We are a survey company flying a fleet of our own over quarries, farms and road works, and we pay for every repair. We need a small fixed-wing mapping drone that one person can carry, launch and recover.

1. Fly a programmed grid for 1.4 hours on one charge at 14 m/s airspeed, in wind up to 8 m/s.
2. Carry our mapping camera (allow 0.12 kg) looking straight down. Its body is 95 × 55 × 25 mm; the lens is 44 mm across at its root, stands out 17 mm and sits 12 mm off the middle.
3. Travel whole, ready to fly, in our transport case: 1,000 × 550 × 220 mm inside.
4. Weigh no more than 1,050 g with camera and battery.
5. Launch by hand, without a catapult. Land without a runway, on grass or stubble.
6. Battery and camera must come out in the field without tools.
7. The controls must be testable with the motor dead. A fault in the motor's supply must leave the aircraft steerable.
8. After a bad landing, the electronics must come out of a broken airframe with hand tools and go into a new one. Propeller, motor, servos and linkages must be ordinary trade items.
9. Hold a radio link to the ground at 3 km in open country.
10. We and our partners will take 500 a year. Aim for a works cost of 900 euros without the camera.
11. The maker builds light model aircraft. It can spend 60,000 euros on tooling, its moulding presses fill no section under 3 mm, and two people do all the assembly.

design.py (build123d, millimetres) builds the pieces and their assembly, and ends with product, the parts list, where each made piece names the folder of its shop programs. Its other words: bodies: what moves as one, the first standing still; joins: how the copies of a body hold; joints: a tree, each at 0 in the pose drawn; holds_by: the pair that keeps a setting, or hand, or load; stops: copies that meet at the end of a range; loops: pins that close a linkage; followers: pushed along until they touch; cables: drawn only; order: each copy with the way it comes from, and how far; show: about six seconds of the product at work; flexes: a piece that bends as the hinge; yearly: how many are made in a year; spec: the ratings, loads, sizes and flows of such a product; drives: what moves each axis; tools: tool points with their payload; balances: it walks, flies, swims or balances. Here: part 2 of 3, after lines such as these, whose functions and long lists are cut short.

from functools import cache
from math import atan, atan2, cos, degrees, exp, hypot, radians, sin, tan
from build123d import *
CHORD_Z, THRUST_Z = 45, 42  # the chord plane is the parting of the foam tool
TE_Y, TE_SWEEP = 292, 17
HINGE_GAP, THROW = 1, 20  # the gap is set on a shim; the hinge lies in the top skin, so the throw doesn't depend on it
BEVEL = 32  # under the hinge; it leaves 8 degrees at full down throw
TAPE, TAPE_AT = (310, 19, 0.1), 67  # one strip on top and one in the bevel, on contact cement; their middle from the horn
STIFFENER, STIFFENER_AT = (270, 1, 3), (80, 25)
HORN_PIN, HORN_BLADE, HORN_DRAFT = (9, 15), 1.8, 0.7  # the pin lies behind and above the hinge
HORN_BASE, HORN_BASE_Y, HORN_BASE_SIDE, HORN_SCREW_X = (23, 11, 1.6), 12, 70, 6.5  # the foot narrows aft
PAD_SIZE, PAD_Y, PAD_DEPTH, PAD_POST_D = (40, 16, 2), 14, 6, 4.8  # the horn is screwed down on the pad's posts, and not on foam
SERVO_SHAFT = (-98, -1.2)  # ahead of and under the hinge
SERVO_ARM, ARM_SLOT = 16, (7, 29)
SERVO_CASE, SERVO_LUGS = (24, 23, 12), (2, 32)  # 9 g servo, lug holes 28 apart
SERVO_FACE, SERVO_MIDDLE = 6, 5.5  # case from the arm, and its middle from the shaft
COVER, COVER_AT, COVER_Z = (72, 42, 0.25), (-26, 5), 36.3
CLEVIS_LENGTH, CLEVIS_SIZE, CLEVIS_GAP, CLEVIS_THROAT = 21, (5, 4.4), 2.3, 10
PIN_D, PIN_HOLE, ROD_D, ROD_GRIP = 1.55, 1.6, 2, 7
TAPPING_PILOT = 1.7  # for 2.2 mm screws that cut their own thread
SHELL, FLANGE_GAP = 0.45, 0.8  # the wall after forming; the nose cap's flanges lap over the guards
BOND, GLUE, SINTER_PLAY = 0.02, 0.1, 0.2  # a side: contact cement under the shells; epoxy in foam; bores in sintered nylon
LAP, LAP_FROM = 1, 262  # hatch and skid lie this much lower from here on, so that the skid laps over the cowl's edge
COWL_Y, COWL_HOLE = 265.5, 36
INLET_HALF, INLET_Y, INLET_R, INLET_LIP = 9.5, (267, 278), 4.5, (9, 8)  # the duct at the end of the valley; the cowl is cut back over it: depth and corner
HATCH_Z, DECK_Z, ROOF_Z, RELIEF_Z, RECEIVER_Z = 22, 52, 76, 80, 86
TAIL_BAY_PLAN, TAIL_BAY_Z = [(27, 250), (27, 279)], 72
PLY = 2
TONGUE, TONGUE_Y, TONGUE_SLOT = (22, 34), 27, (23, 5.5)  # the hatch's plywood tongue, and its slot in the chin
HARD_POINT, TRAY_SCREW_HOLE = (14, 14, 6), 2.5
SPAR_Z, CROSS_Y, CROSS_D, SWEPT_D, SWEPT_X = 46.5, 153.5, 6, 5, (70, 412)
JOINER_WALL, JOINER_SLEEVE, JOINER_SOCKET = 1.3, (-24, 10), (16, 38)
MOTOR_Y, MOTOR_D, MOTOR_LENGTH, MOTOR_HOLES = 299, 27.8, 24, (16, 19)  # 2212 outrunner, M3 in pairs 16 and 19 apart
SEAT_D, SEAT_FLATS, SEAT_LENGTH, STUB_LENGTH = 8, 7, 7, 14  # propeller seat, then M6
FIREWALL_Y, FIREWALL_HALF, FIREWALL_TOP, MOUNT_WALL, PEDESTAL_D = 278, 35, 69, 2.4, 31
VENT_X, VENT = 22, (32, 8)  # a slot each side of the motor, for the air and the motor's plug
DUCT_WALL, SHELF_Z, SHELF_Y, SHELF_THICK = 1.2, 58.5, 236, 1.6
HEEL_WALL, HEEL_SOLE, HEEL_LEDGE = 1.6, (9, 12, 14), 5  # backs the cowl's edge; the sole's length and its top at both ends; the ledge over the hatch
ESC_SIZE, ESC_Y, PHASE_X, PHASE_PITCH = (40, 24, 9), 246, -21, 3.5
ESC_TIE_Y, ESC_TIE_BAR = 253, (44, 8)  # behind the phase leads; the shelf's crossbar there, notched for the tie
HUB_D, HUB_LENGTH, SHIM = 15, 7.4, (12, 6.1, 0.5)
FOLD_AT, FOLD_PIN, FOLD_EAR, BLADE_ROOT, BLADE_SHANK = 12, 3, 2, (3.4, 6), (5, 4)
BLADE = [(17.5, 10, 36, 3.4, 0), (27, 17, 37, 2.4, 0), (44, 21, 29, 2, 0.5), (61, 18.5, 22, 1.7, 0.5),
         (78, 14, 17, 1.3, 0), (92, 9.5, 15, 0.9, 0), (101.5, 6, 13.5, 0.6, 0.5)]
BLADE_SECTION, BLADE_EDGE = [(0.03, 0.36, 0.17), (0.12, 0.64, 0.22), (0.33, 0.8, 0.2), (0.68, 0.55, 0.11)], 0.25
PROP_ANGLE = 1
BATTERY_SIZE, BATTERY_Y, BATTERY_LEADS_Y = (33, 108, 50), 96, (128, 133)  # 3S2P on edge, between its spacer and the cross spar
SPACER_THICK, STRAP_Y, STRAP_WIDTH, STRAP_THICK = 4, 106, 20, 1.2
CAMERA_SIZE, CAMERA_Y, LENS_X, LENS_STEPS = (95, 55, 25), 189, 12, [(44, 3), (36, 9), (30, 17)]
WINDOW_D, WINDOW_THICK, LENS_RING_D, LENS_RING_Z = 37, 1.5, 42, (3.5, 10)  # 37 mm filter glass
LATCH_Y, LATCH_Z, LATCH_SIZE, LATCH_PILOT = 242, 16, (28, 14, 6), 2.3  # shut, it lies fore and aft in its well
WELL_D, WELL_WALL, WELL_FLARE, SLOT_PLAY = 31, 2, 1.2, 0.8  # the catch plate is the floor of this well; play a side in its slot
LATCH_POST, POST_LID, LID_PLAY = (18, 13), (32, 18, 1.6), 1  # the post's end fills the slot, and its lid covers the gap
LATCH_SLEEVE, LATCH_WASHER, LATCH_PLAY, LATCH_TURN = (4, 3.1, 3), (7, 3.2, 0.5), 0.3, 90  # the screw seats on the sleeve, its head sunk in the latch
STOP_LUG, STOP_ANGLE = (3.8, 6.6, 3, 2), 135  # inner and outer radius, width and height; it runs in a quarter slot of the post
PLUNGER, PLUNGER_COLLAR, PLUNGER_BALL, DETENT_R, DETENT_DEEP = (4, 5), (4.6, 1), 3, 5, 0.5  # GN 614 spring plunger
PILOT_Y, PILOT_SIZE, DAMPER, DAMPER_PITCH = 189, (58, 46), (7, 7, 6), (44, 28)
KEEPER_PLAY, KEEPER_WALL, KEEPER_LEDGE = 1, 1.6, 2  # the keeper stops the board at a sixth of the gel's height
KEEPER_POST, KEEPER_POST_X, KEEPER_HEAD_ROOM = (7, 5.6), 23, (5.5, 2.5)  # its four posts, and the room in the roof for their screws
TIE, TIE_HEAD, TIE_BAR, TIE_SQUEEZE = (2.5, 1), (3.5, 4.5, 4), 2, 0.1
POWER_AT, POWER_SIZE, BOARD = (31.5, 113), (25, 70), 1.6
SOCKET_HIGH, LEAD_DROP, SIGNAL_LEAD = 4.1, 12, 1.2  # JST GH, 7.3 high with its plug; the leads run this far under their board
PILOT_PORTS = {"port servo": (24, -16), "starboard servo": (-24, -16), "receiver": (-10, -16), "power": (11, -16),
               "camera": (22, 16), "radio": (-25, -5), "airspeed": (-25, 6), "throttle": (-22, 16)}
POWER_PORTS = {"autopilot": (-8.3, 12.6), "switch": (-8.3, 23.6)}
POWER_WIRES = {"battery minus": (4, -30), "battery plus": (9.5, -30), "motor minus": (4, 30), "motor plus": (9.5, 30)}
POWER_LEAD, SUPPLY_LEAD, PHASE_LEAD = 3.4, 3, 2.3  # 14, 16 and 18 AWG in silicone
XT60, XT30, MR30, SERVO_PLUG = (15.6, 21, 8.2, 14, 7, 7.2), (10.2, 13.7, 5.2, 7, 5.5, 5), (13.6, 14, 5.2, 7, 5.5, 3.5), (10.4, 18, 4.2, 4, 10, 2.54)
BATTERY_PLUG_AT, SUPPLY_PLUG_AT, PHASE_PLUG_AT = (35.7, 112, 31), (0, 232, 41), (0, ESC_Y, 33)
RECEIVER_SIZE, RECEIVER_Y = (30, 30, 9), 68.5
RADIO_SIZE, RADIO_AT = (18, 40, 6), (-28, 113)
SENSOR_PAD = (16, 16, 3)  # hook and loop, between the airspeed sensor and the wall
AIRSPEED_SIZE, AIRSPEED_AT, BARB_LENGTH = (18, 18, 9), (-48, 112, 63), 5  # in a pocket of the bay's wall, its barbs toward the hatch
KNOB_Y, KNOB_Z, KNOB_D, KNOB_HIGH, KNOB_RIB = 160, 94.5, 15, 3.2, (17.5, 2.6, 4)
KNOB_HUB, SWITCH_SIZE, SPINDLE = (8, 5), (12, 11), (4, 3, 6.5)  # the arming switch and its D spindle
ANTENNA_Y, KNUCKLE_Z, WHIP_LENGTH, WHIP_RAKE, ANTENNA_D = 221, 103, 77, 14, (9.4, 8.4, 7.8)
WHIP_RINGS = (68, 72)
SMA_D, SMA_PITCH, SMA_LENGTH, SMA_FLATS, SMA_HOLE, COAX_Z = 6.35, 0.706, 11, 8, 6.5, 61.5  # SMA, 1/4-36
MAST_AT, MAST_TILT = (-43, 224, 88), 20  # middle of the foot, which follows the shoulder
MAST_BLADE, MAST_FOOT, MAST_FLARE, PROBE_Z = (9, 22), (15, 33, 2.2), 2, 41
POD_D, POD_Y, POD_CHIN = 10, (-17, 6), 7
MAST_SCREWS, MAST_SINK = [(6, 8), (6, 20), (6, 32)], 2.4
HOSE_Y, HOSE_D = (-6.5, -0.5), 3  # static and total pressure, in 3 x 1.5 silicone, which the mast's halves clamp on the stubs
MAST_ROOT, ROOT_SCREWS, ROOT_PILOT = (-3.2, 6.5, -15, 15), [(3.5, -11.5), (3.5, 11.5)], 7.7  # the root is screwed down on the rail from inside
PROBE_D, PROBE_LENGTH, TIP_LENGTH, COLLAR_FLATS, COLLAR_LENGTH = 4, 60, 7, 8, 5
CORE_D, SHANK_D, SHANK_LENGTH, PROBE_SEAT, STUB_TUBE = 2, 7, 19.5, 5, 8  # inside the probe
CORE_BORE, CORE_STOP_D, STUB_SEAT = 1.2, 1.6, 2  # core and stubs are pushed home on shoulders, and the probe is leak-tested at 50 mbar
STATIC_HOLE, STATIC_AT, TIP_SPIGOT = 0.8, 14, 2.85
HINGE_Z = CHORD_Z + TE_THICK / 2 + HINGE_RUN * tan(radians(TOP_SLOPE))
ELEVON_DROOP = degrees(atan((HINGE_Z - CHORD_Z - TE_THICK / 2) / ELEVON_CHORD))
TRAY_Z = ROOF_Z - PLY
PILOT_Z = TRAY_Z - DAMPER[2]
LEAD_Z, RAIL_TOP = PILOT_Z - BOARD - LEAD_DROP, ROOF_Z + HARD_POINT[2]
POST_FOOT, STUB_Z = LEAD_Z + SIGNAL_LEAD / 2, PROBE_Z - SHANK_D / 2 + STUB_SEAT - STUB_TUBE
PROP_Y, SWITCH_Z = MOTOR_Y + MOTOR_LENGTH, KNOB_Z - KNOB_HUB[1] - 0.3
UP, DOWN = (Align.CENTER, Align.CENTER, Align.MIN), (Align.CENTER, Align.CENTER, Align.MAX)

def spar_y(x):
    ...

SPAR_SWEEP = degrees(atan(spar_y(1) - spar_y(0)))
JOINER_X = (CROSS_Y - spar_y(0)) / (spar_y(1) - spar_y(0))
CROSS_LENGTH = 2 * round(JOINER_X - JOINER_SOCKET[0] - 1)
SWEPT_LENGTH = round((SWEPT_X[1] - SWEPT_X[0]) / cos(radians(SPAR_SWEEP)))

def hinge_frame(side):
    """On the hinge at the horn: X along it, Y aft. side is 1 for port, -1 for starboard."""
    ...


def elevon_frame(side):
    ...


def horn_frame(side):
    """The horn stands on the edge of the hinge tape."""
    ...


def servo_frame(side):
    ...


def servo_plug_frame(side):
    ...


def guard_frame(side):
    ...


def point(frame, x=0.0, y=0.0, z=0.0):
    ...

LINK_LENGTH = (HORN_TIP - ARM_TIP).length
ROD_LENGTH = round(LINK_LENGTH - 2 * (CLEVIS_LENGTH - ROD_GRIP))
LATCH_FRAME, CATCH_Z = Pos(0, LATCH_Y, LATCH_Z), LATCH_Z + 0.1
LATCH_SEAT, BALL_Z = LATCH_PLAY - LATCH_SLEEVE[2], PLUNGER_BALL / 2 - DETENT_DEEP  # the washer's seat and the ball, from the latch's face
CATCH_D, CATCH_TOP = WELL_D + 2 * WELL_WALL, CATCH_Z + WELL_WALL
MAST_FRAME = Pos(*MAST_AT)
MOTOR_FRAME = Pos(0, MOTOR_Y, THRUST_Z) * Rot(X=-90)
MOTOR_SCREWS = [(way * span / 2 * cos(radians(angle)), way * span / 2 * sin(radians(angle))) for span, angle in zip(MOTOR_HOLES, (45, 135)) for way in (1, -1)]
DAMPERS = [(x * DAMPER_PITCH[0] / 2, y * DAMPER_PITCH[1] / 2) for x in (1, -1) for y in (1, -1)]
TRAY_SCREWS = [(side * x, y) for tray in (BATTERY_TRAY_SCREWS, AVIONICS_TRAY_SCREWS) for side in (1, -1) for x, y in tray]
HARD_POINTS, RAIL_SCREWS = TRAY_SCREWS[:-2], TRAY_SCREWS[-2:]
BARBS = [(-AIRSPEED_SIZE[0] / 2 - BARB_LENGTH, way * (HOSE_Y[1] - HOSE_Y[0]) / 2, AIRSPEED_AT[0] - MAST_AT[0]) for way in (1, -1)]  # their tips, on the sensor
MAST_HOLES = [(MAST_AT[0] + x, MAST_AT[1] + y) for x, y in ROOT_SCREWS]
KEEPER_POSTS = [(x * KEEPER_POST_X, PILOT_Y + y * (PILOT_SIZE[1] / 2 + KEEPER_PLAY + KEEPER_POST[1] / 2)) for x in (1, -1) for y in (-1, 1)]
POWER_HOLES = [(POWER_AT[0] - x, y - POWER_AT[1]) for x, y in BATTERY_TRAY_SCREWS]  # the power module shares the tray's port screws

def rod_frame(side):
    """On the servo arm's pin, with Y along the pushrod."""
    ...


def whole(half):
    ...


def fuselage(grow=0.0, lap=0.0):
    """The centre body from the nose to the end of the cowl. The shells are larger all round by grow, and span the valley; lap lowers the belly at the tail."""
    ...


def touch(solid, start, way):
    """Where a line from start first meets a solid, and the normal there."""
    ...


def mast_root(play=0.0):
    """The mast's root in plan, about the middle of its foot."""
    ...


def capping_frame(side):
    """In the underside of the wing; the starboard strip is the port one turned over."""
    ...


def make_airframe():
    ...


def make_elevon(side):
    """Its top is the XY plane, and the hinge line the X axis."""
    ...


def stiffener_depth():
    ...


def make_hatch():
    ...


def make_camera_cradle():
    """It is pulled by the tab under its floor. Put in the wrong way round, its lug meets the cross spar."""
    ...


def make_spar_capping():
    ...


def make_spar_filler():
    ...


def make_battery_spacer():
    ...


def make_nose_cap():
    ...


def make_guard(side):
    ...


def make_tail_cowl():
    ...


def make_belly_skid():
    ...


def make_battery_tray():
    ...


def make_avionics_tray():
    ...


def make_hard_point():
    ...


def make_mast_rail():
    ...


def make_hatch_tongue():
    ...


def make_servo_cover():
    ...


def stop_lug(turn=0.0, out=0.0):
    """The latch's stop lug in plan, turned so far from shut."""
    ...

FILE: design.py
def make_motor_mount():
    """Firewall, motor pedestal, the air duct with the speed controller's shelf, the heel behind the cowl's edge, and the post of the hatch latch."""
    duct, reach, cheek = INLET_HALF + DUCT_WALL, MOTOR_Y - FIREWALL_Y, ESC_Y + ESC_SIZE[1] / 2 + 0.5
    heel, (sole, sole_front, sole_back), ledge = TAIL_BAY_PLAN[0][0] - SINTER_PLAY, HEEL_SOLE, HATCH_Z + HEEL_WALL
    with BuildPart() as part:
        with BuildSketch(Plane.XY.offset(ROOF_Z - 5)):
            with Locations((0, INLET_Y[0] - DUCT_WALL)):
                RectangleRounded(2 * duct, INLET_Y[1] - INLET_Y[0] + DUCT_WALL + MOUNT_WALL, INLET_R, align=(Align.CENTER, Align.MIN))
        extrude(amount=25)
        with BuildSketch(Plane.YZ):
            Polygon((COWL_Y, 0), (COWL_Y + sole, 0), (COWL_Y + sole, sole_back), (COWL_Y + HEEL_WALL, sole_front), (COWL_Y + HEEL_WALL, ledge),
                    (COWL_Y - HEEL_LEDGE, ledge), (COWL_Y - HEEL_LEDGE, HATCH_Z), (COWL_Y, HATCH_Z), align=None)
        extrude(amount=heel, both=True)
        with Locations((0, COWL_Y, 0)):
            with GridLocations(heel - HEEL_WALL / 2, 0, 3, 1):
                Box(HEEL_WALL, FIREWALL_Y + MOUNT_WALL - COWL_Y, ledge, align=(Align.CENTER, Align.MIN, Align.MIN))
        add(fuselage(), mode=Mode.INTERSECT)
        with BuildSketch(Plane.XY.offset(SHELF_Z)):
            with Locations((0, sum(INLET_Y) / 2)):
                RectangleRounded(2 * INLET_HALF, INLET_Y[1] - INLET_Y[0], INLET_R - DUCT_WALL)
        extrude(amount=40, mode=Mode.SUBTRACT)
        with BuildSketch(Plane.YZ.offset(INLET_HALF)):
            Polygon((cheek, SHELF_Z - 1), (FIREWALL_Y, SHELF_Z - 1), (FIREWALL_Y, ROOF_Z - 5), (INLET_Y[0] + INLET_R, ROOF_Z - 5), (cheek, SHELF_Z + 7), align=None)
        mirror(extrude(amount=DUCT_WALL, dir=(1, 0, 0)), about=Plane.YZ)
        with Locations((0, SHELF_Y, SHELF_Z)):
            Box(2 * duct, FIREWALL_Y - SHELF_Y, SHELF_THICK, align=(Align.CENTER, Align.MIN, Align.MAX))
        with Locations((0, ESC_TIE_Y, SHELF_Z)):
            Box(*ESC_TIE_BAR, SHELF_THICK, align=DOWN)
            with GridLocations(ESC_TIE_BAR[0], 0, 2, 1):
                Box(ESC_TIE_BAR[0] - ESC_SIZE[0], TIE[0] + 0.5, 4 * SHELF_THICK, mode=Mode.SUBTRACT)
        with BuildSketch(Plane.XZ.offset(-FIREWALL_Y)):
            with Locations((0, (FIREWALL_TOP + HATCH_Z) / 2)):
                RectangleRounded(2 * FIREWALL_HALF, FIREWALL_TOP - HATCH_Z, 4)
            with Locations((0, FIREWALL_TOP)):
                Rectangle(2 * duct, 2 * (ROOF_Z - 5 - FIREWALL_TOP))
            with Locations(*[(side * VENT_X, CHORD_Z) for side in (1, -1)]):
                SlotOverall(*VENT, rotation=90, mode=Mode.SUBTRACT)
        extrude(amount=-MOUNT_WALL)
        with Locations(MOTOR_FRAME):
            Cylinder(PEDESTAL_D / 2, reach, align=DOWN)
            with Locations((0, 0, -MOUNT_WALL)):
                Cylinder(PEDESTAL_D / 2 - MOUNT_WALL, reach - MOUNT_WALL, align=DOWN, mode=Mode.SUBTRACT)
            Cylinder(4, 10, mode=Mode.SUBTRACT)
            with Locations(*MOTOR_SCREWS):
                Cylinder(1.7, 10, mode=Mode.SUBTRACT)
        with BuildSketch(Plane.XY.offset(HATCH_Z)):
            Polygon(*whole([(LATCH_POST[0] / 2, LATCH_Y), (14, FIREWALL_Y)]), align=None)
        extrude(amount=MOUNT_WALL, dir=(0, 0, 1))
        with BuildSketch(Plane.YZ):
            Polygon((LATCH_Y - 5, HATCH_Z + 1), (FIREWALL_Y, HATCH_Z + 1), (FIREWALL_Y, THRUST_Z - PEDESTAL_D / 2 + 2), (LATCH_Y - 5, HATCH_Z + 4), align=None)
        extrude(amount=3, both=True)
        post, lid = Plane(LATCH_FRAME).offset(LATCH_PLAY), CATCH_TOP - LATCH_Z
        for size, start, high in ((LATCH_SIZE, 0, lid), (POST_LID, lid, POST_LID[2]), (LATCH_POST, 0, HATCH_Z + MOUNT_WALL - post.origin.Z)):
            with BuildSketch(post.offset(start)):
                SlotOverall(*size[:2])
            extrude(amount=high)
        with BuildSketch(post):
            add([stop_lug(turn, 2) for turn in range(0, LATCH_TURN + 1, 15)])
        extrude(amount=lid, mode=Mode.SUBTRACT)
        with Locations(post):
            Cylinder(LATCH_PILOT / 2, 7.5, align=UP, mode=Mode.SUBTRACT)
            with Locations((DETENT_R, 0)):
                for d, deep in (PLUNGER, PLUNGER_COLLAR):
                    Cylinder(d / 2 + SINTER_PLAY, deep, align=UP, mode=Mode.SUBTRACT)
    return part.part


def make_latch():
    """A quarter-turn button; its face on the catch plate is z = 0. The plunger's ball drops into a dimple at shut and at open."""
    with BuildPart() as part:
        with BuildSketch():
            SlotOverall(*LATCH_SIZE[:2], rotation=90)
        extrude(amount=-LATCH_SIZE[2])
        fillet(part.edges().group_by(Axis.Z)[0], 2)
        chamfer(part.edges().group_by(Axis.Z)[-1], 0.6)
        with BuildSketch():
            add(stop_lug())
        extrude(amount=STOP_LUG[3])
        with Locations((0, 0, BALL_Z + 0.1)):
            with PolarLocations(DETENT_R, 2, -LATCH_TURN, LATCH_TURN, endpoint=True):
                Sphere(PLUNGER_BALL / 2 + 0.1, mode=Mode.SUBTRACT)
        with Locations(Pos(Z=-LATCH_SIZE[2]) * Rot(X=180)):
            CounterBoreHole(LATCH_SLEEVE[0] / 2 + SINTER_PLAY, LATCH_WASHER[0] / 2 + 0.3, LATCH_SIZE[2] + LATCH_SEAT)
    return part.part


def make_catch_plate():
    """A cup, with the latch's slot in its floor. Its rim lies flush in the skid and is flared, so that the ground meets no edge."""
    outside = fuselage(BOND + SHELL, LAP)
    front, back = [touch(outside, (0, LATCH_Y + way * CATCH_D / 2, -5), (0, 0, 1))[0] for way in (-1, 1)]
    mouth = Plane((front + back) / 2, x_dir=(1, 0, 0), z_dir=Vector(1, 0, 0).cross(back - front))
    with BuildPart() as part:
        with Locations((0, LATCH_Y)):
            Cylinder(CATCH_D / 2, CATCH_TOP, align=UP)
            chamfer(part.edges().group_by(Axis.Z)[-1], 0.5)
            Cylinder(WELL_D / 2, CATCH_Z, align=UP, mode=Mode.SUBTRACT)
        with BuildSketch(Plane.XY.offset(CATCH_Z)):
            with Locations((0, LATCH_Y)):
                SlotOverall(LATCH_SIZE[0] + 2 * SLOT_PLAY, LATCH_SIZE[1] + 2 * SLOT_PLAY)
        extrude(amount=WELL_WALL, mode=Mode.SUBTRACT)
        chamfer(part.faces().sort_by(Axis.Z)[-1].inner_wires()[0].edges(), 0.3)
        add(outside, mode=Mode.INTERSECT)
        with Locations(mouth):
            Cone(WELL_D / 2 + WELL_FLARE + 2, WELL_D / 2 + WELL_FLARE - 2, 4, mode=Mode.SUBTRACT)
    return part.part


def make_board_keeper():
    """A frame that stands clear of the autopilot, with a ledge under both its long edges. The end of each post has an eye for a cable tie."""
    width, length = [size + 2 * KEEPER_PLAY for size in PILOT_SIZE]
    ledge = PILOT_Z - BOARD - KEEPER_PLAY
    with BuildPart() as part:
        with BuildSketch(Plane.XY.offset(PILOT_Z)):
            with Locations((0, PILOT_Y)):
                RectangleRounded(width + 2 * KEEPER_WALL, length + 2 * KEEPER_WALL, 2 + KEEPER_WALL)
        extrude(amount=ledge - KEEPER_WALL - PILOT_Z)
        for z, short in ((ledge, 0), (ledge - KEEPER_WALL, KEEPER_PLAY + KEEPER_LEDGE)):
            with BuildSketch(Plane.XY.offset(z)):
                with Locations((0, PILOT_Y)):
                    RectangleRounded(width, length - 2 * short, 2)
            extrude(amount=TRAY_Z - z, mode=Mode.SUBTRACT)
        with BuildSketch(Plane.XY.offset(POST_FOOT)):
            with Locations(*KEEPER_POSTS):
                RectangleRounded(*KEEPER_POST, 0.8)
        extrude(amount=TRAY_Z - POST_FOOT)
        with Locations(*KEEPER_POSTS):
            with Locations((0, 0, POST_FOOT + TIE_BAR)):
                Box(2 * KEEPER_POST[0], TIE[0] + 0.5, TIE[1] + 0.5, align=UP, mode=Mode.SUBTRACT)
            with Locations((0, 0, TRAY_Z)):
                Hole(TAPPING_PILOT / 2, 5.5)
    return part.part


def make_knob():
    length, width, high = KNOB_RIB
    with BuildPart() as part:
        with BuildSketch(Plane.XZ):
            with BuildLine():
                Polyline((0, KNOB_HIGH), (0, -KNOB_HUB[1]), (KNOB_HUB[0] / 2, -KNOB_HUB[1]), (KNOB_HUB[0] / 2, 0), (KNOB_D / 2, 0), (KNOB_D / 2, 1))
                TangentArc((0, KNOB_HIGH), (KNOB_D / 2, 1), tangent=(1, 0))
            make_face()
        revolve(axis=Axis.Z)
        with BuildSketch(Plane.XZ) as rib:
            Polygon((-KNOB_D / 2 + 0.3, 0.8), (length - KNOB_D / 2, 0.8), (length - KNOB_D / 2 - 1, high - 1), (0, high), (-KNOB_D / 2 + 1, high - 1), align=None)
            fillet([v for v in rib.vertices() if v.Y > 1], 1.2)
        extrude(amount=width / 2, both=True)
        with Locations((0, 0, -KNOB_HUB[1] - 0.3)):
            add(spindle(SINTER_PLAY), mode=Mode.SUBTRACT)
    return part.part


def make_lens_ring():
    high = LENS_RING_Z[1] - LENS_RING_Z[0]
    with BuildPart() as part:
        Cylinder(LENS_RING_D / 2, high, align=UP)
        chamfer(part.edges().group_by(Axis.Z)[-1], 0.6)
        with Locations((0, 0, high)):
            CounterBoreHole(WINDOW_D / 2 - 2, WINDOW_D / 2 + 0.5, high - 1.5)
        chamfer(part.faces().sort_by(Axis.Z)[-1].inner_wires()[0].edges(), 0.4)
    return part.part


def make_spar_joiner():
    """The cross spar comes in along -X; the swept spar runs through the sleeve."""
    sleeve = Plane(Rot(Z=SPAR_SWEEP) * Rot(Y=90))
    with BuildPart() as part:
        with BuildSketch(sleeve.offset(JOINER_SLEEVE[0])):
            Circle(SWEPT_D / 2 + JOINER_WALL)
        extrude(amount=JOINER_SLEEVE[1] - JOINER_SLEEVE[0])
        with BuildSketch(Plane.YZ):
            Circle(CROSS_D / 2 + JOINER_WALL)
        extrude(amount=-JOINER_SOCKET[1])
        with BuildSketch(sleeve):
            Circle(SWEPT_D / 2 + SINTER_PLAY)
        extrude(amount=40, both=True, mode=Mode.SUBTRACT)
        with BuildSketch(Plane.YZ.offset(-JOINER_SOCKET[0])):
            Circle(CROSS_D / 2 + SINTER_PLAY)
        extrude(amount=-40, mode=Mode.SUBTRACT)
        chamfer(part.faces().filter_by(Axis.X).sort_by(Axis.X)[0].inner_wires()[0].edges(), 0.3)
    return part.part


def make_mast_half(side):
    """The pitot mast parts down its middle; the origin is the middle of its foot."""
    foot, root = Plane(Rot(Y=-MAST_TILT)), MAST_AT[2] - RAIL_TOP
    with BuildPart() as part:
        with BuildSketch(Plane.XY.offset(-3)):
            RectangleRounded(*MAST_BLADE, 3.5)
        extrude(amount=PROBE_Z + 3)
        split(bisect_by=foot)
        with BuildSketch(foot):
            RectangleRounded(*MAST_FOOT[:2], 2)
        extrude(amount=MAST_FOOT[2], taper=20)
        top = next(f for f in part.faces().filter_by(foot) if f.inner_wires())
        fillet(top.inner_wires()[0].edges(), MAST_FLARE)
        with BuildSketch(Plane.XY.offset(PROBE_Z)):
            with BuildLine():
                Polyline((0, POD_Y[1] + POD_D / 2), (0, POD_Y[0]), (POD_D / 2 - 0.5, POD_Y[0]), (POD_D / 2, POD_Y[0] + 0.5), (POD_D / 2, POD_Y[1]))
                RadiusArc((POD_D / 2, POD_Y[1]), (0, POD_Y[1] + POD_D / 2), -POD_D / 2)
            make_face()
        revolve(axis=Axis((0, 0, PROBE_Z), (0, 1, 0)))
        with BuildSketch(Plane.XZ.offset(-POD_Y[0])):
            with Locations((0, PROBE_Z)):
                RectangleRounded(MAST_BLADE[0] - 0.2, POD_CHIN, 1, align=(Align.CENTER, Align.MAX))
        extrude(amount=POD_Y[0] + MAST_BLADE[1] / 4)
        with BuildSketch(Plane.XY.offset(-root)):
            add(mast_root())
        extrude(until=Until.NEXT)
        chamfer(part.edges().group_by(Axis.Z)[0], 0.4)
        with BuildSketch(Plane.XZ.offset(-POD_Y[0])):
            with Locations((0, PROBE_Z)):
                Circle(SHANK_D / 2 + SINTER_PLAY)
        extrude(amount=-SHANK_LENGTH - 0.5, mode=Mode.SUBTRACT)
        with Locations(*[(0, y, -root) for y in HOSE_Y]):
            Cylinder(HOSE_D / 2, root + PROBE_Z, align=UP, mode=Mode.SUBTRACT)
            Cylinder(HOSE_D / 2 + SINTER_PLAY, root + STUB_Z, align=UP, mode=Mode.SUBTRACT)
        with Locations(*[(x, y, -root) for x, y in ROOT_SCREWS]):
            Cylinder(TAPPING_PILOT / 2, ROOT_PILOT, align=UP, mode=Mode.SUBTRACT)
        split(bisect_by=Plane.YZ, keep=Keep.TOP if side > 0 else Keep.BOTTOM)
        with Locations(Plane.YZ.offset(MAST_BLADE[0] / 2)):
            with Locations(*MAST_SCREWS):
                if side > 0:
                    CounterBoreHole(1.3, 2.3, MAST_SINK, MAST_BLADE[0])
                else:
                    Hole(TAPPING_PILOT / 2, MAST_BLADE[0] + 1)
    return part.part


# ---------------------------------------------------------------- metal

def tube(outside, inside, length):
    with BuildPart() as part:
        with BuildSketch():
            Circle(outside / 2)
            Circle(inside / 2, mode=Mode.SUBTRACT)
        extrude(amount=length)
    return part.part


def make_probe_tube():
    with BuildPart() as part:
        add(tube(PROBE_D, PROBE_D - 1, PROBE_LENGTH + PROBE_SEAT))
        with Locations((0, 0, PROBE_LENGTH + PROBE_SEAT - STATIC_AT)):
            Cylinder(STATIC_HOLE / 2, 2 * PROBE_D, rotation=(0, 90, 0), mode=Mode.SUBTRACT)
    return part.part


STATIC_PORT, TOTAL_PORT = [COLLAR_LENGTH + y - POD_Y[0] for y in HOSE_Y]  # behind the collar's front face
CORE_END = TOTAL_PORT - 1.3  # the shoulder that the core stops on
CORE_LENGTH = PROBE_LENGTH + CORE_END
# diameter and depth: the tube's seat, the static chamber, the core's seat, the total chamber
COLLAR_BORES = [(PROBE_D + 0.05, PROBE_SEAT), (PROBE_D - 1, STATIC_PORT + 1), (CORE_D + 0.05, CORE_END), (CORE_STOP_D, TOTAL_PORT + 0.5)]


def make_probe_core():
    return tube(CORE_D, CORE_BORE, CORE_LENGTH)  # carries the total pressure


def make_hose_stub():
    return tube(CORE_D, CORE_BORE, STUB_TUBE)


def make_probe_tip():
    """Its shoulder is z = 0, and its spigot goes into the tube."""
    r = PROBE_D / 2
    with BuildPart() as part:
        with BuildSketch(Plane.XZ):
            with BuildLine():
                Polyline((0.9, TIP_LENGTH), (0.5, TIP_LENGTH), (0.5, 0), ((CORE_D + 0.05) / 2, 0), ((CORE_D + 0.05) / 2, -3), (TIP_SPIGOT / 2, -3), (TIP_SPIGOT / 2, 0), (r, 0), (r, TIP_LENGTH - 3))
                TangentArc((r, TIP_LENGTH - 3), (0.9, TIP_LENGTH), tangent=(0, 1))
            make_face()
        revolve(axis=Axis.Z)
    return part.part


def make_probe_collar():
    """Joins both tubes to their hose stubs; its front face is z = 0, and the stubs stand toward -Y."""
    seat = (CORE_D + 0.05) / 2
    with BuildPart() as part:
        with BuildSketch():
            RegularPolygon(COLLAR_FLATS / 2, 6, major_radius=False)
        extrude(amount=-COLLAR_LENGTH)
        Cone(COLLAR_FLATS / 2 + COLLAR_LENGTH - 0.2, COLLAR_FLATS / 2 - 0.2, COLLAR_LENGTH, align=DOWN, mode=Mode.INTERSECT)
        Cylinder(SHANK_D / 2, COLLAR_LENGTH + SHANK_LENGTH, align=DOWN)
        chamfer(part.edges().group_by(Axis.Z)[0], 0.5)
        for d, deep in COLLAR_BORES:
            Cylinder(d / 2, deep, align=DOWN, mode=Mode.SUBTRACT)
        with Locations(Plane.XZ.offset(SHANK_D / 2 - STUB_SEAT)):
            with Locations((0, -STATIC_PORT), (0, -TOTAL_PORT)):
                Cylinder(seat, STUB_SEAT, align=UP, mode=Mode.SUBTRACT)
                Cone(0, seat, seat * tan(radians(31)), align=DOWN, mode=Mode.SUBTRACT)
            with Locations((0, -TOTAL_PORT)):
                Cylinder(CORE_BORE / 2, SHANK_D / 2 - STUB_SEAT, align=DOWN, mode=Mode.SUBTRACT)
    return part.part


# ---------------------------------------------------------------- boards, parts side up

def make_autopilot():
    with BuildPart() as part:
        with BuildSketch():
            RectangleRounded(*PILOT_SIZE, 2)
        extrude(amount=BOARD)
    return part.part


def make_power_module():
    with BuildPart() as part:
        with BuildSketch():
            RectangleRounded(*POWER_SIZE, 2)
            with Locations(*POWER_HOLES):
                Circle(TRAY_SCREW_HOLE / 2, mode=Mode.SUBTRACT)
            with Locations(*[(-x, y) for x, y in POWER_WIRES.values()]):
                Circle(1.25, mode=Mode.SUBTRACT)
        extrude(amount=BOARD)
    return part.part


# ---------------------------------------------------------------- bought

def blade_section(radius, chord, angle, thick, sweep):
    """Round at the leading edge, which lies toward -Y; the pressure side faces +Z."""
    along, out = Vector(0, cos(radians(angle)), sin(radians(angle))), Vector(0, -sin(radians(angle)), cos(radians(angle)))
    nose = Vector(radius, sweep, HUB_LENGTH / 2 + 0.3 * thick) - along * chord / 2
    at = lambda s, h: nose + along * s * chord + out * h
    steps = [s ** 0.5 for s, _, _ in BLADE_SECTION] + [1]
    points = [at(1, -BLADE_EDGE / 2), *[at(s, -h * thick) for s, h, _ in BLADE_SECTION[::-1]], nose,
              *[at(s, h * thick) for s, _, h in BLADE_SECTION], at(1, BLADE_EDGE / 2)]
    return Wire([Edge.make_spline(points, parameters=[*(-s for s in steps[::-1]), 0, *steps]), Edge.make_line(points[-1], points[0])])


def propeller_blade():
    """Open, it lies along X, with its root on a pin of the yoke."""
    radius, width = BLADE_ROOT
    with BuildPart() as part:
        add(Solid.make_loft([blade_section(*row) for row in BLADE]))
        with Locations((FOLD_AT, 0, HUB_LENGTH / 2)):
            Cylinder(radius, width, rotation=(90, 0, 0))
            Box(BLADE[0][0] + 3 - FOLD_AT, *BLADE_SHANK, align=(Align.MIN, Align.CENTER, Align.CENTER))
    return part.part


def make_propeller():
    """A folding propeller, drawn open and in one piece with its yoke and pins. Its bore fits the motor's 8 mm seat, with flats 7 apart."""
    radius, width = BLADE_ROOT
    with BuildPart() as part:
        with BuildSketch(Plane.XZ):
            with Locations((0, HUB_LENGTH / 2)):
                SlotOverall(2 * FOLD_AT + HUB_LENGTH, HUB_LENGTH)
        extrude(amount=width / 2 + 0.1 + FOLD_EAR, both=True)
        with GridLocations(2 * FOLD_AT, 0, 2, 1):
            Box(2 * radius + 0.8, width + 0.2, 3 * HUB_LENGTH, mode=Mode.SUBTRACT)
        Cylinder(HUB_D / 2, HUB_LENGTH, align=UP)
        with Locations((0, 0, HUB_LENGTH / 2)):
            with GridLocations(2 * FOLD_AT, 0, 2, 1):
                Cylinder(FOLD_PIN / 2, width + 0.2 + 2 * FOLD_EAR, rotation=(90, 0, 0))
        with PolarLocations(0, 2):
            add(propeller_blade())
        with BuildSketch():
            Circle((SEAT_D + 0.1) / 2)
            Rectangle(2 * SEAT_D, SEAT_FLATS + 0.1, mode=Mode.INTERSECT)
        extrude(amount=HUB_LENGTH, mode=Mode.SUBTRACT)
        Cone(SEAT_D / 2 + 0.55, SEAT_FLATS / 2 - 0.1, 1.15, align=UP, mode=Mode.SUBTRACT)
    return part.part


def make_horn():
    """Stands on the elevon's top, with the hinge line at the origin."""
    y, z = HORN_PIN
    width, length, thick = HORN_BASE
    with BuildPart() as part:
        with BuildSketch(Plane.YZ) as side:
            Polygon((y - 2.4, 0), (HORN_BASE_Y + length / 2 + 3, 0), (HORN_BASE_Y + length / 2 + 3, thick), (y + 1.8, z + 2.8), (y - 2.8, z + 2.8), align=None)
            fillet(side.vertices().group_by(Axis.Y)[-1], 2.2)
            with Locations(HORN_PIN):
                Circle(PIN_HOLE / 2, mode=Mode.SUBTRACT)
        extrude(amount=HORN_BLADE, both=True)
        with BuildSketch(Plane.XZ):
            Trapezoid(HORN_BLADE + 2 * z * tan(radians(HORN_DRAFT)), 2 * z, 90 - HORN_DRAFT, align=(Align.CENTER, Align.MIN))
        extrude(amount=-2 * width, mode=Mode.INTERSECT)
        with BuildSketch() as foot:
            with Locations((0, HORN_BASE_Y)):
                Trapezoid(width, length, HORN_BASE_SIDE)
                fillet(foot.vertices(), 1.5)
                with Locations((HORN_SCREW_X, 0), (-HORN_SCREW_X, 0)):
                    Circle(1.2, mode=Mode.SUBTRACT)
        extrude(amount=thick)
    return part.part


def make_backing_pad():
    with BuildPart() as part:
        with BuildSketch():
            with Locations((0, PAD_Y - HORN_BASE_Y)):
                RectangleRounded(*PAD_SIZE[:2], 3)
        extrude(amount=-PAD_SIZE[2])
        with Locations((HORN_SCREW_X, 0), (-HORN_SCREW_X, 0)):
            Cone(PAD_POST_D / 2, PAD_POST_D / 2 - 0.1, PAD_DEPTH, align=UP)
        chamfer(part.edges().group_by(Axis.Z)[-1], 0.3)
        with Locations((HORN_SCREW_X, 0), (-HORN_SCREW_X, 0)):
            Cylinder(TAPPING_PILOT / 2, 20, mode=Mode.SUBTRACT)
    return part.part


def make_clevis():
    """Its pin, the X axis, stands on one cheek and snaps into the other, which a thumbnail springs open. The rod screws in from +Y."""
    width, high = CLEVIS_SIZE
    with BuildPart() as part:
        with BuildSketch(Plane.YZ):
            with Locations(((CLEVIS_THROAT + 1) / 2, 0)):
                SlotCenterToCenter(CLEVIS_THROAT + 1, high + 0.4)
        extrude(amount=width / 2, both=True)
        with BuildSketch(Plane.XZ.offset(-CLEVIS_LENGTH)):
            Circle(high / 2)
        extrude(amount=CLEVIS_LENGTH - CLEVIS_THROAT)
        chamfer(part.edges().group_by(Axis.Y)[-1], 0.5)
        Box(CLEVIS_GAP, 2 * CLEVIS_THROAT, 2 * high, mode=Mode.SUBTRACT)
        with BuildSketch(Plane.XZ):
            Circle(ROD_D / 2)
        extrude(amount=-CLEVIS_LENGTH, mode=Mode.SUBTRACT)
        with BuildSketch(Plane.YZ):
            Circle(PIN_HOLE / 2 + 0.05)
        extrude(amount=width, mode=Mode.SUBTRACT)
        with BuildSketch(Plane.YZ.offset(-width / 2)):
            Circle(PIN_D / 2)
        extrude(amount=width + 0.4)
        chamfer(part.edges().group_by(Axis.X)[-1], 0.3)
    return part.part


def make_pushrod():
    with BuildPart() as part:  # M2 at both ends
        Cylinder(ROD_D / 2, ROD_LENGTH, align=UP)
    return part.part


def make_hinge_tape():
    """The hinge line is the X axis. The lower strip lines the wing's rear face and the elevon's bevel, and sticks to the upper one across the gap."""
    length, width, thick = TAPE
    wing, leg = -HINGE_GAP / 2 * cos(radians(TE_SWEEP)), (width - HINGE_GAP) / 2
    with BuildPart() as part:
        with BuildSketch(Plane.YZ):
            with Locations(Rot(Z=-ELEVON_DROOP)):
                Rectangle(width, thick, align=(Align.CENTER, Align.MIN))
                with Locations((HINGE_GAP / 2, 0)):
                    Rectangle(HINGE_GAP - thick, thick, align=Align.MAX)
                    with Locations(Rot(Z=BEVEL)):
                        Rectangle(thick, leg, align=Align.MAX)
            with Locations((wing, thick)):
                Rectangle(thick, leg, align=(Align.MIN, Align.MAX))
        extrude(amount=length / 2, both=True)
    return part.part


def make_cable_tie():
    """Drawn tight through a post's eye and round the leads, whose sheaths it squeezes; the post's end is z = 0."""
    (width, thick), room = TIE, SIGNAL_LEAD - TIE_SQUEEZE
    with BuildPart() as part:
        with BuildSketch(Plane.XZ):
            with Locations((0, (TIE_BAR - room) / 2)):
                inner = Rectangle(KEEPER_POST[0], TIE_BAR + room, mode=Mode.PRIVATE)
                offset(inner, thick)
            add(inner, mode=Mode.SUBTRACT)
        extrude(amount=width / 2, both=True)
        with Locations((KEEPER_POST[0] / 2 + thick / 2, 0, -SIGNAL_LEAD)):
            Box(*TIE_HEAD, align=(Align.MIN, Align.CENTER, Align.MIN))
    return part.part


def make_controller_tie():
    """Drawn tight round the speed controller and its shelf, whose top is z = 0."""
    (width, thick), wide, high = TIE, ESC_SIZE[0], ESC_SIZE[2] + SHELF_THICK
    with BuildPart() as part:
        with BuildSketch(Plane.XZ):
            with Locations((0, high / 2 - SHELF_THICK)):
                RectangleRounded(wide + 2 * thick, high + 2 * thick, 0.8 + thick)
                Rectangle(wide, high, mode=Mode.SUBTRACT)
        extrude(amount=width / 2, both=True)
        with Locations((-wide / 2 - thick / 2, 0, 0)):
            Box(*TIE_HEAD, align=(Align.MAX, Align.CENTER, Align.MIN))
    return part.part


def make_plunger_body():
    with BuildPart() as part:
        for d, high in (PLUNGER, PLUNGER_COLLAR):
            Cylinder(d / 2, high, align=UP)
        Cylinder(PLUNGER_BALL / 2 + 0.03, PLUNGER_BALL, align=UP, mode=Mode.SUBTRACT)
    return part.part


def make_plunger_ball():
    with BuildPart() as part:
        Sphere(PLUNGER_BALL / 2)
    return part.part


def make_motor_stator():
    with BuildPart() as part:
        Cylinder(MOTOR_D / 2, 4.5, align=UP)
        chamfer(part.edges().group_by(Axis.Z)[0], 1)
        Cylinder(5, 19, align=UP)
        with Locations((0, 0, 6.5)):
            with PolarLocations(7.7, 12):
                Box(6.4, 2.4, 12, align=UP)
        with Locations((PHASE_X + 3.5, 0)):
            Box(11, 3 * PHASE_PITCH, 2.5, align=UP)
        Cylinder(1.6, 19, align=UP, mode=Mode.SUBTRACT)
        with Locations(*MOTOR_SCREWS):
            Cylinder(1.5, 4.5, align=UP, mode=Mode.SUBTRACT)
    return part.part


def make_motor_rotor():
    with BuildPart() as part:
        with Locations((0, 0, MOTOR_LENGTH)):
            Cylinder(SEAT_D / 2, SEAT_LENGTH, align=UP)
            Box(2 * SEAT_D, SEAT_FLATS, SEAT_LENGTH, align=UP, mode=Mode.INTERSECT)
            Cylinder(3, STUB_LENGTH, align=UP)
            Cylinder(MOTOR_D / 2, MOTOR_LENGTH - 5, align=DOWN)
        chamfer(part.edges().filter_by(GeomType.CIRCLE).group_by(SortBy.RADIUS)[-1].sort_by(Axis.Z)[-1], 2)
        chamfer(part.edges().group_by(Axis.Z)[-1], 0.6)
        Cylinder(11.4, MOTOR_LENGTH - 4.9, align=UP, mode=Mode.SUBTRACT)
        with PolarLocations(9.6, 6):
            Cylinder(1.7, MOTOR_LENGTH, align=UP, mode=Mode.SUBTRACT)
        Cylinder(1.55, MOTOR_LENGTH, align=UP)
    return part.part


def make_servo_case():
    """The shaft is the X axis, and the arm's plane is x = 0."""
    with BuildPart() as part:
        with Locations((-SERVO_FACE, SERVO_MIDDLE)):
            Box(*SERVO_CASE, align=(Align.MAX, Align.CENTER, Align.CENTER))
            fillet(part.edges().filter_by(Axis.X), 1)
        with BuildSketch(Plane.YZ.offset(-SERVO_FACE - 5)):
            with Locations((SERVO_MIDDLE, 0)):
                RectangleRounded(SERVO_LUGS[1], SERVO_CASE[2], 1)
                with GridLocations(28, 0, 2, 1):
                    Circle(1, mode=Mode.SUBTRACT)
        extrude(amount=-SERVO_LUGS[0])
        with BuildSketch(Plane.YZ.offset(-SERVO_FACE)):
            Circle(5.6)
            with Locations((6, 0)):
                Circle(2.8)
        extrude(amount=2)
        with BuildSketch(Plane.YZ):
            Circle(2.45)
        extrude(amount=-SERVO_FACE - 3, mode=Mode.SUBTRACT)
    return part.part


def make_servo_arm():
    with BuildPart() as part:  # on a 4.8 mm spline, with its screw
        with BuildSketch(Plane.YZ):
            with BuildLine():
                Polyline((2.2, SERVO_ARM), (3.4, 0))
                RadiusArc((3.4, 0), (-3.4, 0), 3.4)
                Polyline((-3.4, 0), (-2.2, SERVO_ARM))
                RadiusArc((-2.2, SERVO_ARM), (2.2, SERVO_ARM), 2.2)
            make_face()
            with Locations(*[(0, SERVO_ARM - 3.5 * k) for k in range(3)]):
                Circle(PIN_HOLE / 2, mode=Mode.SUBTRACT)
        extrude(amount=HORN_BLADE / 2, both=True)
        for radius, length in ((3.4, -3.8), (2.4, -SERVO_FACE - 2.9), (2, 2.2)):
            with BuildSketch(Plane.YZ):
                Circle(radius)
            extrude(amount=length)
    return part.part


def block(size, radius):
    """A cased unit that hangs from z = 0."""
    with BuildPart() as part:
        Box(*size, align=DOWN)
        fillet(part.edges(), radius)
    return part.part


def make_battery():
    return block(BATTERY_SIZE, 2)


def make_battery_strap():
    width, high = BATTERY_SIZE[0], BATTERY_SIZE[2] + PLY
    with BuildPart() as part:
        with BuildSketch(Plane.XZ):
            with Locations((0, -high / 2)):
                RectangleRounded(width + 2 * STRAP_THICK, high + 2 * STRAP_THICK, 1.5 + STRAP_THICK)
                RectangleRounded(width, high, 0.8, mode=Mode.SUBTRACT)
        extrude(amount=STRAP_WIDTH / 2, both=True)
    return part.part


def make_camera():
    """Its back is z = 0, and it looks down."""
    with BuildPart() as part:
        add(block(CAMERA_SIZE, 3.2))
        with Locations((LENS_X, 0, -CAMERA_SIZE[2])):
            for d, out in LENS_STEPS:
                Cylinder(d / 2, out, align=DOWN)
            with Locations((0, 0, -LENS_STEPS[-1][1])):
                Cone(11, 8, 2, align=UP, mode=Mode.SUBTRACT)
        with Locations((-8, 0)):
            Box(60, 44, 0.4, align=DOWN, mode=Mode.SUBTRACT)
    return part.part


def make_lens_window():
    with BuildPart() as part:
        Cylinder(WINDOW_D / 2, WINDOW_THICK, align=UP)
    return part.part


def make_satellite_receiver():
    with BuildPart() as part:  # a ceramic patch over its board
        Box(25, 25, 4, align=DOWN)
        with Locations((0, 0, -4)):
            add(block((*RECEIVER_SIZE[:2], RECEIVER_SIZE[2] - 4), 1))
    return part.part

def make_airspeed_sensor():
    with BuildPart() as part:
        add(block(AIRSPEED_SIZE, 1))
        with Locations(*[Pos(barb) * Rot(Y=90) for barb in BARBS]):
            Cone(0.85, 1.3, BARB_LENGTH / 2, align=UP)
            Cylinder(0.85, BARB_LENGTH, align=UP)
            Cylinder(0.5, BARB_LENGTH, align=UP, mode=Mode.SUBTRACT)
    return part.part


def make_sensor_pad():
    with BuildPart() as part:
        Box(*SENSOR_PAD, align=UP)
    return part.part


def keyed_bar(width, length, high, y):
    """A connector's section, with the two bevelled edges that key it."""
    with BuildPart() as part:
        with Locations((0, y)):
            Box(width, length, high, align=(Align.CENTER, Align.MIN, Align.CENTER))
        chamfer(part.edges().filter_by(Axis.Y).group_by(Axis.X)[-1], high / 4)
    return part.part


def make_socket(kind):
    """Its mouth is y = 0, and faces -Y."""
    width, length, high, _, deep, _ = kind
    with BuildPart() as part:
        add(keyed_bar(width, length, high, 0))
        add(keyed_bar(width - 1.6, deep, high - 1.6, 0), mode=Mode.SUBTRACT)
    return part.part


def make_plug(kind):
    width, _, high, grip, deep, _ = kind
    with BuildPart() as part:
        add([keyed_bar(width, grip, high, -grip), keyed_bar(width - 1.54, deep, high - 1.54, 0)])
    return part.part


def make_switch_body():
    with BuildPart() as part:
        Cylinder(SWITCH_SIZE[0] / 2, SWITCH_SIZE[1], align=DOWN)
        chamfer(part.edges().group_by(Axis.Z)[0], 0.5)
        Cylinder(SPINDLE[0] / 2 + 0.05, 6, align=DOWN, mode=Mode.SUBTRACT)
    return part.part


def spindle(play=0.0):
    """A 4 mm D spindle, 3 over its flat."""
    with BuildPart() as part:
        Cylinder(SPINDLE[0] / 2 + play, SPINDLE[2], align=UP)
        split(bisect_by=Plane.YZ.offset(SPINDLE[0] / 2 - SPINDLE[1] - play))
    return part.part


def make_switch_spindle():
    with BuildPart() as part:
        add(spindle())
        Cylinder(SPINDLE[0] / 2, 5.9, align=DOWN)
    return part.part


def make_antenna():
    """The origin is its knuckle."""
    base, low, top = [d / 2 for d in ANTENNA_D]
    length = KNUCKLE_Z - ROOF_Z - 2
    with BuildPart() as part:
        with Locations(Rot(X=-WHIP_RAKE)):
            Cone(low, top, WHIP_LENGTH + top, align=UP)
        fillet(part.edges().sort_by(Axis.Z)[-1], top - 1)
        with Locations(*[Rot(X=-WHIP_RAKE) * Pos(Z=z) for z in WHIP_RINGS]):
            Torus(top + 0.3, 0.6, mode=Mode.SUBTRACT)
        Sphere(low + 0.2)
        with Locations((0, 0, -1)):
            Cylinder(base, length - 1, align=DOWN)
        Cylinder(1, 2 * base + 0.6, rotation=(0, 90, 0))
        with Locations((0, 0, -length)):
            Cylinder(SMA_D / 2, SMA_LENGTH - PLY - 1.5, align=UP, mode=Mode.SUBTRACT)
    return part.part


def hexagon(flats, high):
    with BuildPart() as part:
        with BuildSketch():
            RegularPolygon(flats / 2, 6, major_radius=False)
        extrude(amount=high)
    return part.part


def make_antenna_socket():
    with BuildPart() as part:
        Cylinder(SMA_D / 2, SMA_LENGTH, align=UP)
        Cylinder(2.5, TRAY_Z - COAX_Z + 2, align=DOWN)
        with Locations((0, 0, -2)):
            add(hexagon(SMA_FLATS, 2))
    return part.part


def nut(d, flats, high):
    with BuildPart() as part:
        add(hexagon(flats, high))
        Hole(d / 2)
    return part.part


def make_dome_nut():
    with BuildPart() as part:
        add(hexagon(10, 4.8))
        Cylinder(4.75, 12, align=UP)
        fillet(part.edges().group_by(Axis.Z)[-1], 4.6)
        Cylinder(3, 7.2, align=UP, mode=Mode.SUBTRACT)
    return part.part


def screw(d, length, head, high, socket=None):
    """A pan head with a cross recess, or a head with a hexagon socket; it bears on z = 0."""
    with BuildPart() as part:
        Cylinder(head / 2, high, align=UP)
        fillet(part.edges().group_by(Axis.Z)[-1], 0.3 if high >= d else 0.55 * high)
        Cylinder(d / 2, length, align=DOWN)
        chamfer(part.edges().group_by(Axis.Z)[0], 0.12 * d)
        with BuildSketch(Plane.XY.offset(high)):
            if socket:
                RegularPolygon(socket / 2, 6, major_radius=False)
            else:
                Rectangle(0.5 * head, 0.12 * head)
                Rectangle(0.12 * head, 0.5 * head)
        extrude(amount=-0.55 * high, mode=Mode.SUBTRACT)
    return part.part


def make_damper():
    with BuildPart() as part:
        Box(*DAMPER, align=UP)
    return part.part


def make_stiffener():
    with BuildPart() as part:
        Box(*STIFFENER, align=DOWN)
    return part.part


PILOT_FRAME = Pos(0, PILOT_Y, PILOT_Z) * Rot(Y=180)
POWER_FRAME = Pos(*POWER_AT, TRAY_Z) * Rot(Y=180)
BATTERY_PLUG_FRAME, SUPPLY_PLUG_FRAME, PHASE_PLUG_FRAME = Pos(*BATTERY_PLUG_AT) * Rot(Y=-90), Pos(*SUPPLY_PLUG_AT) * Rot(Z=90), Pos(*PHASE_PLUG_AT) * Rot(Z=90)
PROBE_FRAME = MAST_FRAME * Pos(0, POD_Y[0] - COLLAR_LENGTH, PROBE_Z) * Rot(X=90)
AIRSPEED_FRAME = Pos(*AIRSPEED_AT) * Rot(Y=-90)
ROTOR_FRAME = MOTOR_FRAME * Rot(Z=PROP_ANGLE)
SIDES = (1, -1)


if __name__ == "__main__":
    horn, pad, clevis, rod, tape, tie = make_horn(), make_backing_pad(), make_clevis(), make_pushrod(), make_hinge_tape(), make_cable_tie()
    case, arm, cover, joiner, stiffener = make_servo_case(), make_servo_arm(), make_servo_cover(), make_spar_joiner(), make_stiffener()
    swept, damper, stub, hard_point = tube(SWEPT_D, SWEPT_D - 1.5, SWEPT_LENGTH), make_damper(), make_hose_stub(), make_hard_point()
    tapping_screw, board_screw, root_screw, motor_screw = *[screw(2.2, length, 4.2, 1.8) for length in (6.5, 9.5, 13)], screw(3, 6, 5.5, 3, 2.5)
    filler, capping, servo_socket, servo_plug = make_spar_filler(), make_spar_capping(), make_socket(SERVO_PLUG), make_plug(SERVO_PLUG)
    assembly = Compound(children=[
        Location() * make_airframe(),  # Airframe-1
        Location() * make_nose_cap(),  # Nose cap-1
        guard_frame(1) * make_guard(1),  # Port guard-1
        guard_frame(-1) * make_guard(-1),  # Starboard guard-1
        Location() * make_tail_cowl(),  # Tail cowl-1
        Pos(-CROSS_LENGTH / 2, CROSS_Y, SPAR_Z) * Rot(Y=90) * tube(CROSS_D, CROSS_D - 2, CROSS_LENGTH),  # Cross spar-1
        *[Pos(s * SWEPT_X[0], spar_y(SWEPT_X[0]), SPAR_Z) * Rot(Z=s * SPAR_SWEEP) * Rot(Y=s * 90) * swept for s in SIDES],  # Swept spar
        *[Pos(s * JOINER_X, CROSS_Y, SPAR_Z) * Rot(Y=90 - s * 90) * joiner for s in SIDES],  # Spar joiner
        *[Pos(Y=CROSS_Y + s * CROSS_D / 2) * Rot(Z=90 - s * 90) * Rot(X=90) * filler for s in SIDES],  # Spar filler
        *[capping_frame(s) * capping for s in SIDES],  # Spar capping
        elevon_frame(1) * make_elevon(1),  # Port elevon-1
        elevon_frame(-1) * make_elevon(-1),  # Starboard elevon-1
        *[hinge_frame(s) * Pos(X=s * TAPE_AT) * tape for s in SIDES],  # Hinge tape
        *[elevon_frame(s) * Pos(s * STIFFENER_AT[0], STIFFENER_AT[1], -stiffener_depth()) * stiffener for s in SIDES],  # Elevon stiffener
        *[horn_frame(s) * horn for s in SIDES],  # Horn
        *[horn_frame(s) * Pos(0, HORN_BASE_Y, -PAD_DEPTH) * pad for s in SIDES],  # Backing pad
        *[horn_frame(s) * Pos(k * HORN_SCREW_X, HORN_BASE_Y, HORN_BASE[2]) * tapping_screw for s in SIDES for k in SIDES],  # Horn screw
        *[servo_frame(s) * Rot(Y=90 - s * 90) * case for s in SIDES],  # Servo
        *[servo_frame(s) * Rot(Z=90 - s * 90) * arm for s in SIDES],  # Servo arm
        *[servo_plug_frame(s) * servo_socket for s in SIDES],  # Servo socket
        *[servo_plug_frame(s) * servo_plug for s in SIDES],  # Servo plug
        *[servo_frame(s) * Pos(s * COVER_AT[0], COVER_AT[1], COVER_Z - COVER[2] - HINGE_Z - SERVO_SHAFT[1]) * cover for s in SIDES],  # Servo cover
        *[rod_frame(s) * Pos(Y=(LINK_LENGTH - ROD_LENGTH) / 2) * Rot(X=-90) * rod for s in SIDES],  # Pushrod
        *[rod_frame(s) * Pos(Y=k * LINK_LENGTH) * Rot(Z=k * 180) * clevis for s in SIDES for k in (0, 1)],  # Clevis
        Location() * make_motor_mount(),  # Motor mount-1
        MOTOR_FRAME * make_motor_stator(),  # Motor stator-1
        ROTOR_FRAME * make_motor_rotor(),  # Motor rotor-1
        *[MOTOR_FRAME * Pos(x, y, -MOUNT_WALL) * Rot(X=180) * motor_screw for x, y in MOTOR_SCREWS],  # Motor screw
        ROTOR_FRAME * Pos(Z=MOTOR_LENGTH) * make_propeller(),  # Propeller-1
        ROTOR_FRAME * Pos(Z=MOTOR_LENGTH + HUB_LENGTH) * tube(*SHIM),  # Propeller washer-1
        ROTOR_FRAME * Pos(Z=MOTOR_LENGTH + HUB_LENGTH + SHIM[2]) * make_dome_nut(),  # Propeller nut-1
        Pos(0, ESC_Y, SHELF_Z + ESC_SIZE[2]) * block(ESC_SIZE, 2),  # Speed controller-1
        Pos(0, ESC_TIE_Y, SHELF_Z) * make_controller_tie(),  # Controller tie-1
        SUPPLY_PLUG_FRAME * make_socket(XT30),  # Supply socket-1
        SUPPLY_PLUG_FRAME * make_plug(XT30),  # Supply plug-1
        PHASE_PLUG_FRAME * make_socket(MR30),  # Phase socket-1
        PHASE_PLUG_FRAME * make_plug(MR30),  # Phase plug-1
        *[Pos(x, y, ROOF_Z) * hard_point for x, y in HARD_POINTS],  # Hard point
        Pos(Z=ROOF_Z) * make_mast_rail(),  # Mast rail-1
        *[Pos(x, y, TRAY_Z - BOARD) * Rot(X=180) * board_screw for x, y in TRAY_SCREWS[:2]],  # Board screw
        *[Pos(x, y, TRAY_Z) * Rot(X=180) * tapping_screw for x, y in TRAY_SCREWS[2:]],  # Tray screw
        Pos(Z=TRAY_Z) * make_avionics_tray(),  # Avionics tray-1
        *[Pos(x, PILOT_Y + y, PILOT_Z) * damper for x, y in DAMPERS],  # Damper
        PILOT_FRAME * make_autopilot(),  # Autopilot-1
        Location() * make_board_keeper(),  # Board keeper-1
        *[Pos(x, y, ROOF_Z) * tapping_screw for x, y in KEEPER_POSTS],  # Keeper screw
        *[Pos(x, y, POST_FOOT) * Rot(Z=180 * (x < 0)) * tie for x, y in KEEPER_POSTS],  # Cable tie
        AIRSPEED_FRAME * make_airspeed_sensor(),  # Airspeed sensor-1
        AIRSPEED_FRAME * make_sensor_pad(),  # Sensor pad-1
        Pos(0, ANTENNA_Y, TRAY_Z) * make_antenna_socket(),  # Antenna socket-1
        Pos(0, ANTENNA_Y, ROOF_Z) * nut(SMA_D, SMA_FLATS, 2),  # Antenna nut-1
        Pos(0, ANTENNA_Y, KNUCKLE_Z) * make_antenna(),  # Antenna-1
        Pos(0, RECEIVER_Y, ROOF_Z + RECEIVER_SIZE[2]) * make_satellite_receiver(),  # Satellite receiver-1
        Pos(0, KNOB_Y, SWITCH_Z) * make_switch_body(),  # Switch body-1
        Pos(0, KNOB_Y, SWITCH_Z) * make_switch_spindle(),  # Switch spindle-1
        Pos(0, KNOB_Y, KNOB_Z) * make_knob(),  # Knob-1
        MAST_FRAME * make_mast_half(1),  # Mast port half-1
        MAST_FRAME * make_mast_half(-1),  # Mast starboard half-1
        *[MAST_FRAME * Pos(MAST_BLADE[0] / 2 - MAST_SINK, y, z) * Rot(Y=90) * tapping_screw for y, z in MAST_SCREWS],  # Mast screw
        *[Pos(x, y, ROOF_Z) * Rot(X=180) * root_screw for x, y in MAST_HOLES],  # Root screw
        PROBE_FRAME * make_probe_collar(),  # Probe collar-1
        PROBE_FRAME * Pos(Z=-PROBE_SEAT) * make_probe_tube(),  # Probe tube-1
        PROBE_FRAME * Pos(Z=-CORE_END) * make_probe_core(),  # Probe core-1
        PROBE_FRAME * Pos(Z=PROBE_LENGTH) * make_probe_tip(),  # Probe tip-1
        *[MAST_FRAME * Pos(0, y, STUB_Z) * stub for y in HOSE_Y],  # Hose stub
        Pos(Z=TRAY_Z) * make_battery_tray(),  # Battery tray-1
        Pos(*RADIO_AT, TRAY_Z) * block(RADIO_SIZE, 1),  # Radio-1
        POWER_FRAME * make_power_module(),  # Power module-1
        BATTERY_PLUG_FRAME * make_socket(XT60),  # Battery socket-1
        BATTERY_PLUG_FRAME * make_plug(XT60),  # Battery plug-1
        Pos(0, BATTERY_Y, TRAY_Z) * make_battery(),  # Battery-1
        Pos(0, STRAP_Y, ROOF_Z) * make_battery_strap(),  # Battery strap-1
        Pos(0, BATTERY_Y - BATTERY_SIZE[1] / 2, TRAY_Z - BATTERY_SIZE[2] / 2 + 1) * Rot(X=90) * make_battery_spacer(),  # Battery spacer-1
        Pos(0, CAMERA_Y, HATCH_Z) * make_camera_cradle(),  # Camera cradle-1
        Pos(0, CAMERA_Y, DECK_Z) * make_camera(),  # Camera-1
        Location() * make_hatch(),  # Hatch-1
        Pos(0, TONGUE_Y, HATCH_Z - PLY) * make_hatch_tongue(),  # Hatch tongue-1
        Location() * make_belly_skid(),  # Belly skid-1
        Location() * make_catch_plate(),  # Catch plate-1
        Pos(LENS_X, CAMERA_Y, LENS_RING_Z[0]) * make_lens_ring(),  # Lens ring-1
        Pos(LENS_X, CAMERA_Y, LENS_RING_Z[0] + 1.5) * make_lens_window(),  # Lens window-1
        LATCH_FRAME * make_latch(),  # Latch-1
        LATCH_FRAME * Pos(Z=LATCH_SEAT) * tube(*LATCH_SLEEVE),  # Latch sleeve-1
        LATCH_FRAME * Pos(DETENT_R, 0, LATCH_PLAY) * make_plunger_body(),  # Plunger body-1
        LATCH_FRAME * Pos(DETENT_R, 0, BALL_Z) * make_plunger_ball(),  # Plunger ball-1
        LATCH_FRAME * Pos(Z=LATCH_SEAT - LATCH_WASHER[2]) * tube(*LATCH_WASHER),  # Latch washer-1
        LATCH_FRAME * Pos(Z=LATCH_SEAT - LATCH_WASHER[2]) * Rot(X=180) * screw(2.9, 9.5, 5.5, 2.4),  # Latch screw-1
    ])


# ---------------------------------------------------------------- wiring

def lead(d, finish, *corners):
    """A cable in straight runs, bent at each corner to a little over three diameters."""
    corners = [Vector(c) for c in corners]
    ways = [(b - a).normalized() for a, b in zip(corners, corners[1:])]
    through = [(corners[0], ways[0])]
    for corner, before, after in zip(corners[1:], ways, ways[1:]):
        reach = 3.3 * d * tan(radians(before.get_angle(after)) / 2)
        through += [(corner - before * reach, before), (corner + after * reach, after)]
    return {"d": d, "finish": finish, "through": [["frame", list(at), list(way)] for at, way in through + [(corners[-1], ways[-1])]]}


def pilot_port(name):
    """The last two corners of a lead that rises into a socket of the autopilot."""
    x, y = PILOT_PORTS[name]
    return [(x, PILOT_Y + y, LEAD_Z), (x, PILOT_Y + y, PILOT_Z - BOARD - SOCKET_HIGH)]


def power_port(name, z):
    """The same for a socket or wire hole of the power module, from that height."""
    x, y = {**POWER_PORTS, **POWER_WIRES}[name]
    return [(POWER_AT[0] + x, POWER_AT[1] + y, high) for high in (z, TRAY_Z - BOARD - SOCKET_HIGH * (name in POWER_PORTS))]


def power_leads():
    """Battery to power module, power module to speed controller, and on to the motor. Each connector has a loop of lead on both sides."""
    red, black, esc_end, esc_z = "red rubber", "black rubber", ESC_SIZE[0] / 2, SHELF_Z + ESC_SIZE[2] / 2
    cables = []
    for finish, pole, k, y, x, front, back in zip((black, red), ("minus", "plus"), (1, -1), BATTERY_LEADS_Y, (28, 32.5), (79, 74), (144.5, 147)):
        plug, socket = [point(BATTERY_PLUG_FRAME, k * XT60[5] / 2, end) for end in (-XT60[3], XT60[1])]
        cables.append(lead(POWER_LEAD, finish, (BATTERY_SIZE[0] / 2, y, 56), (x, y, 56), (x, front, 56), (plug.X, front, plug.Z), plug))
        rise = power_port(f"battery {pole}", 60.5)
        cables.append(lead(POWER_LEAD, finish, socket, (socket.X, back, socket.Z), (rise[0][0] + 2, back, 60.5), *rise))
        plug, socket = [point(SUPPLY_PLUG_FRAME, -k * XT30[5] / 2, end) for end in (-XT30[3], XT30[1])]
        top, bend = power_port(f"motor {pole}", 62.4)[::-1]
        cables.append(lead(SUPPLY_LEAD, finish, top, bend, (bend[0], plug.Y, bend[2]), (bend[0], plug.Y, plug.Z), plug))
        y = socket.Y + 10
        cables.append(lead(SUPPLY_LEAD, finish, socket, (-esc_end - 12, socket.Y, socket.Z), (-esc_end - 12, y, esc_z), (-esc_end, y, esc_z)))
    for k, finish in zip((-1, 0, 1), (red, black, "yellow rubber")):
        plug, socket = [point(PHASE_PLUG_FRAME, k * MR30[5], end) for end in (-MR30[3], MR30[1])]
        cables.append(lead(PHASE_LEAD, finish, (esc_end, plug.Y, esc_z), (esc_end + 9, plug.Y, esc_z), (esc_end + 9, plug.Y, plug.Z), plug))
        x, z = PHASE_X - 4 + k * (PHASE_PITCH - 0.5), THRUST_Z - k * PHASE_PITCH
        cables.append(lead(PHASE_LEAD, finish, socket, (x, socket.Y, socket.Z), (PHASE_X, FIREWALL_Y - 6, z), (PHASE_X, MOTOR_Y, z)))
    return cables
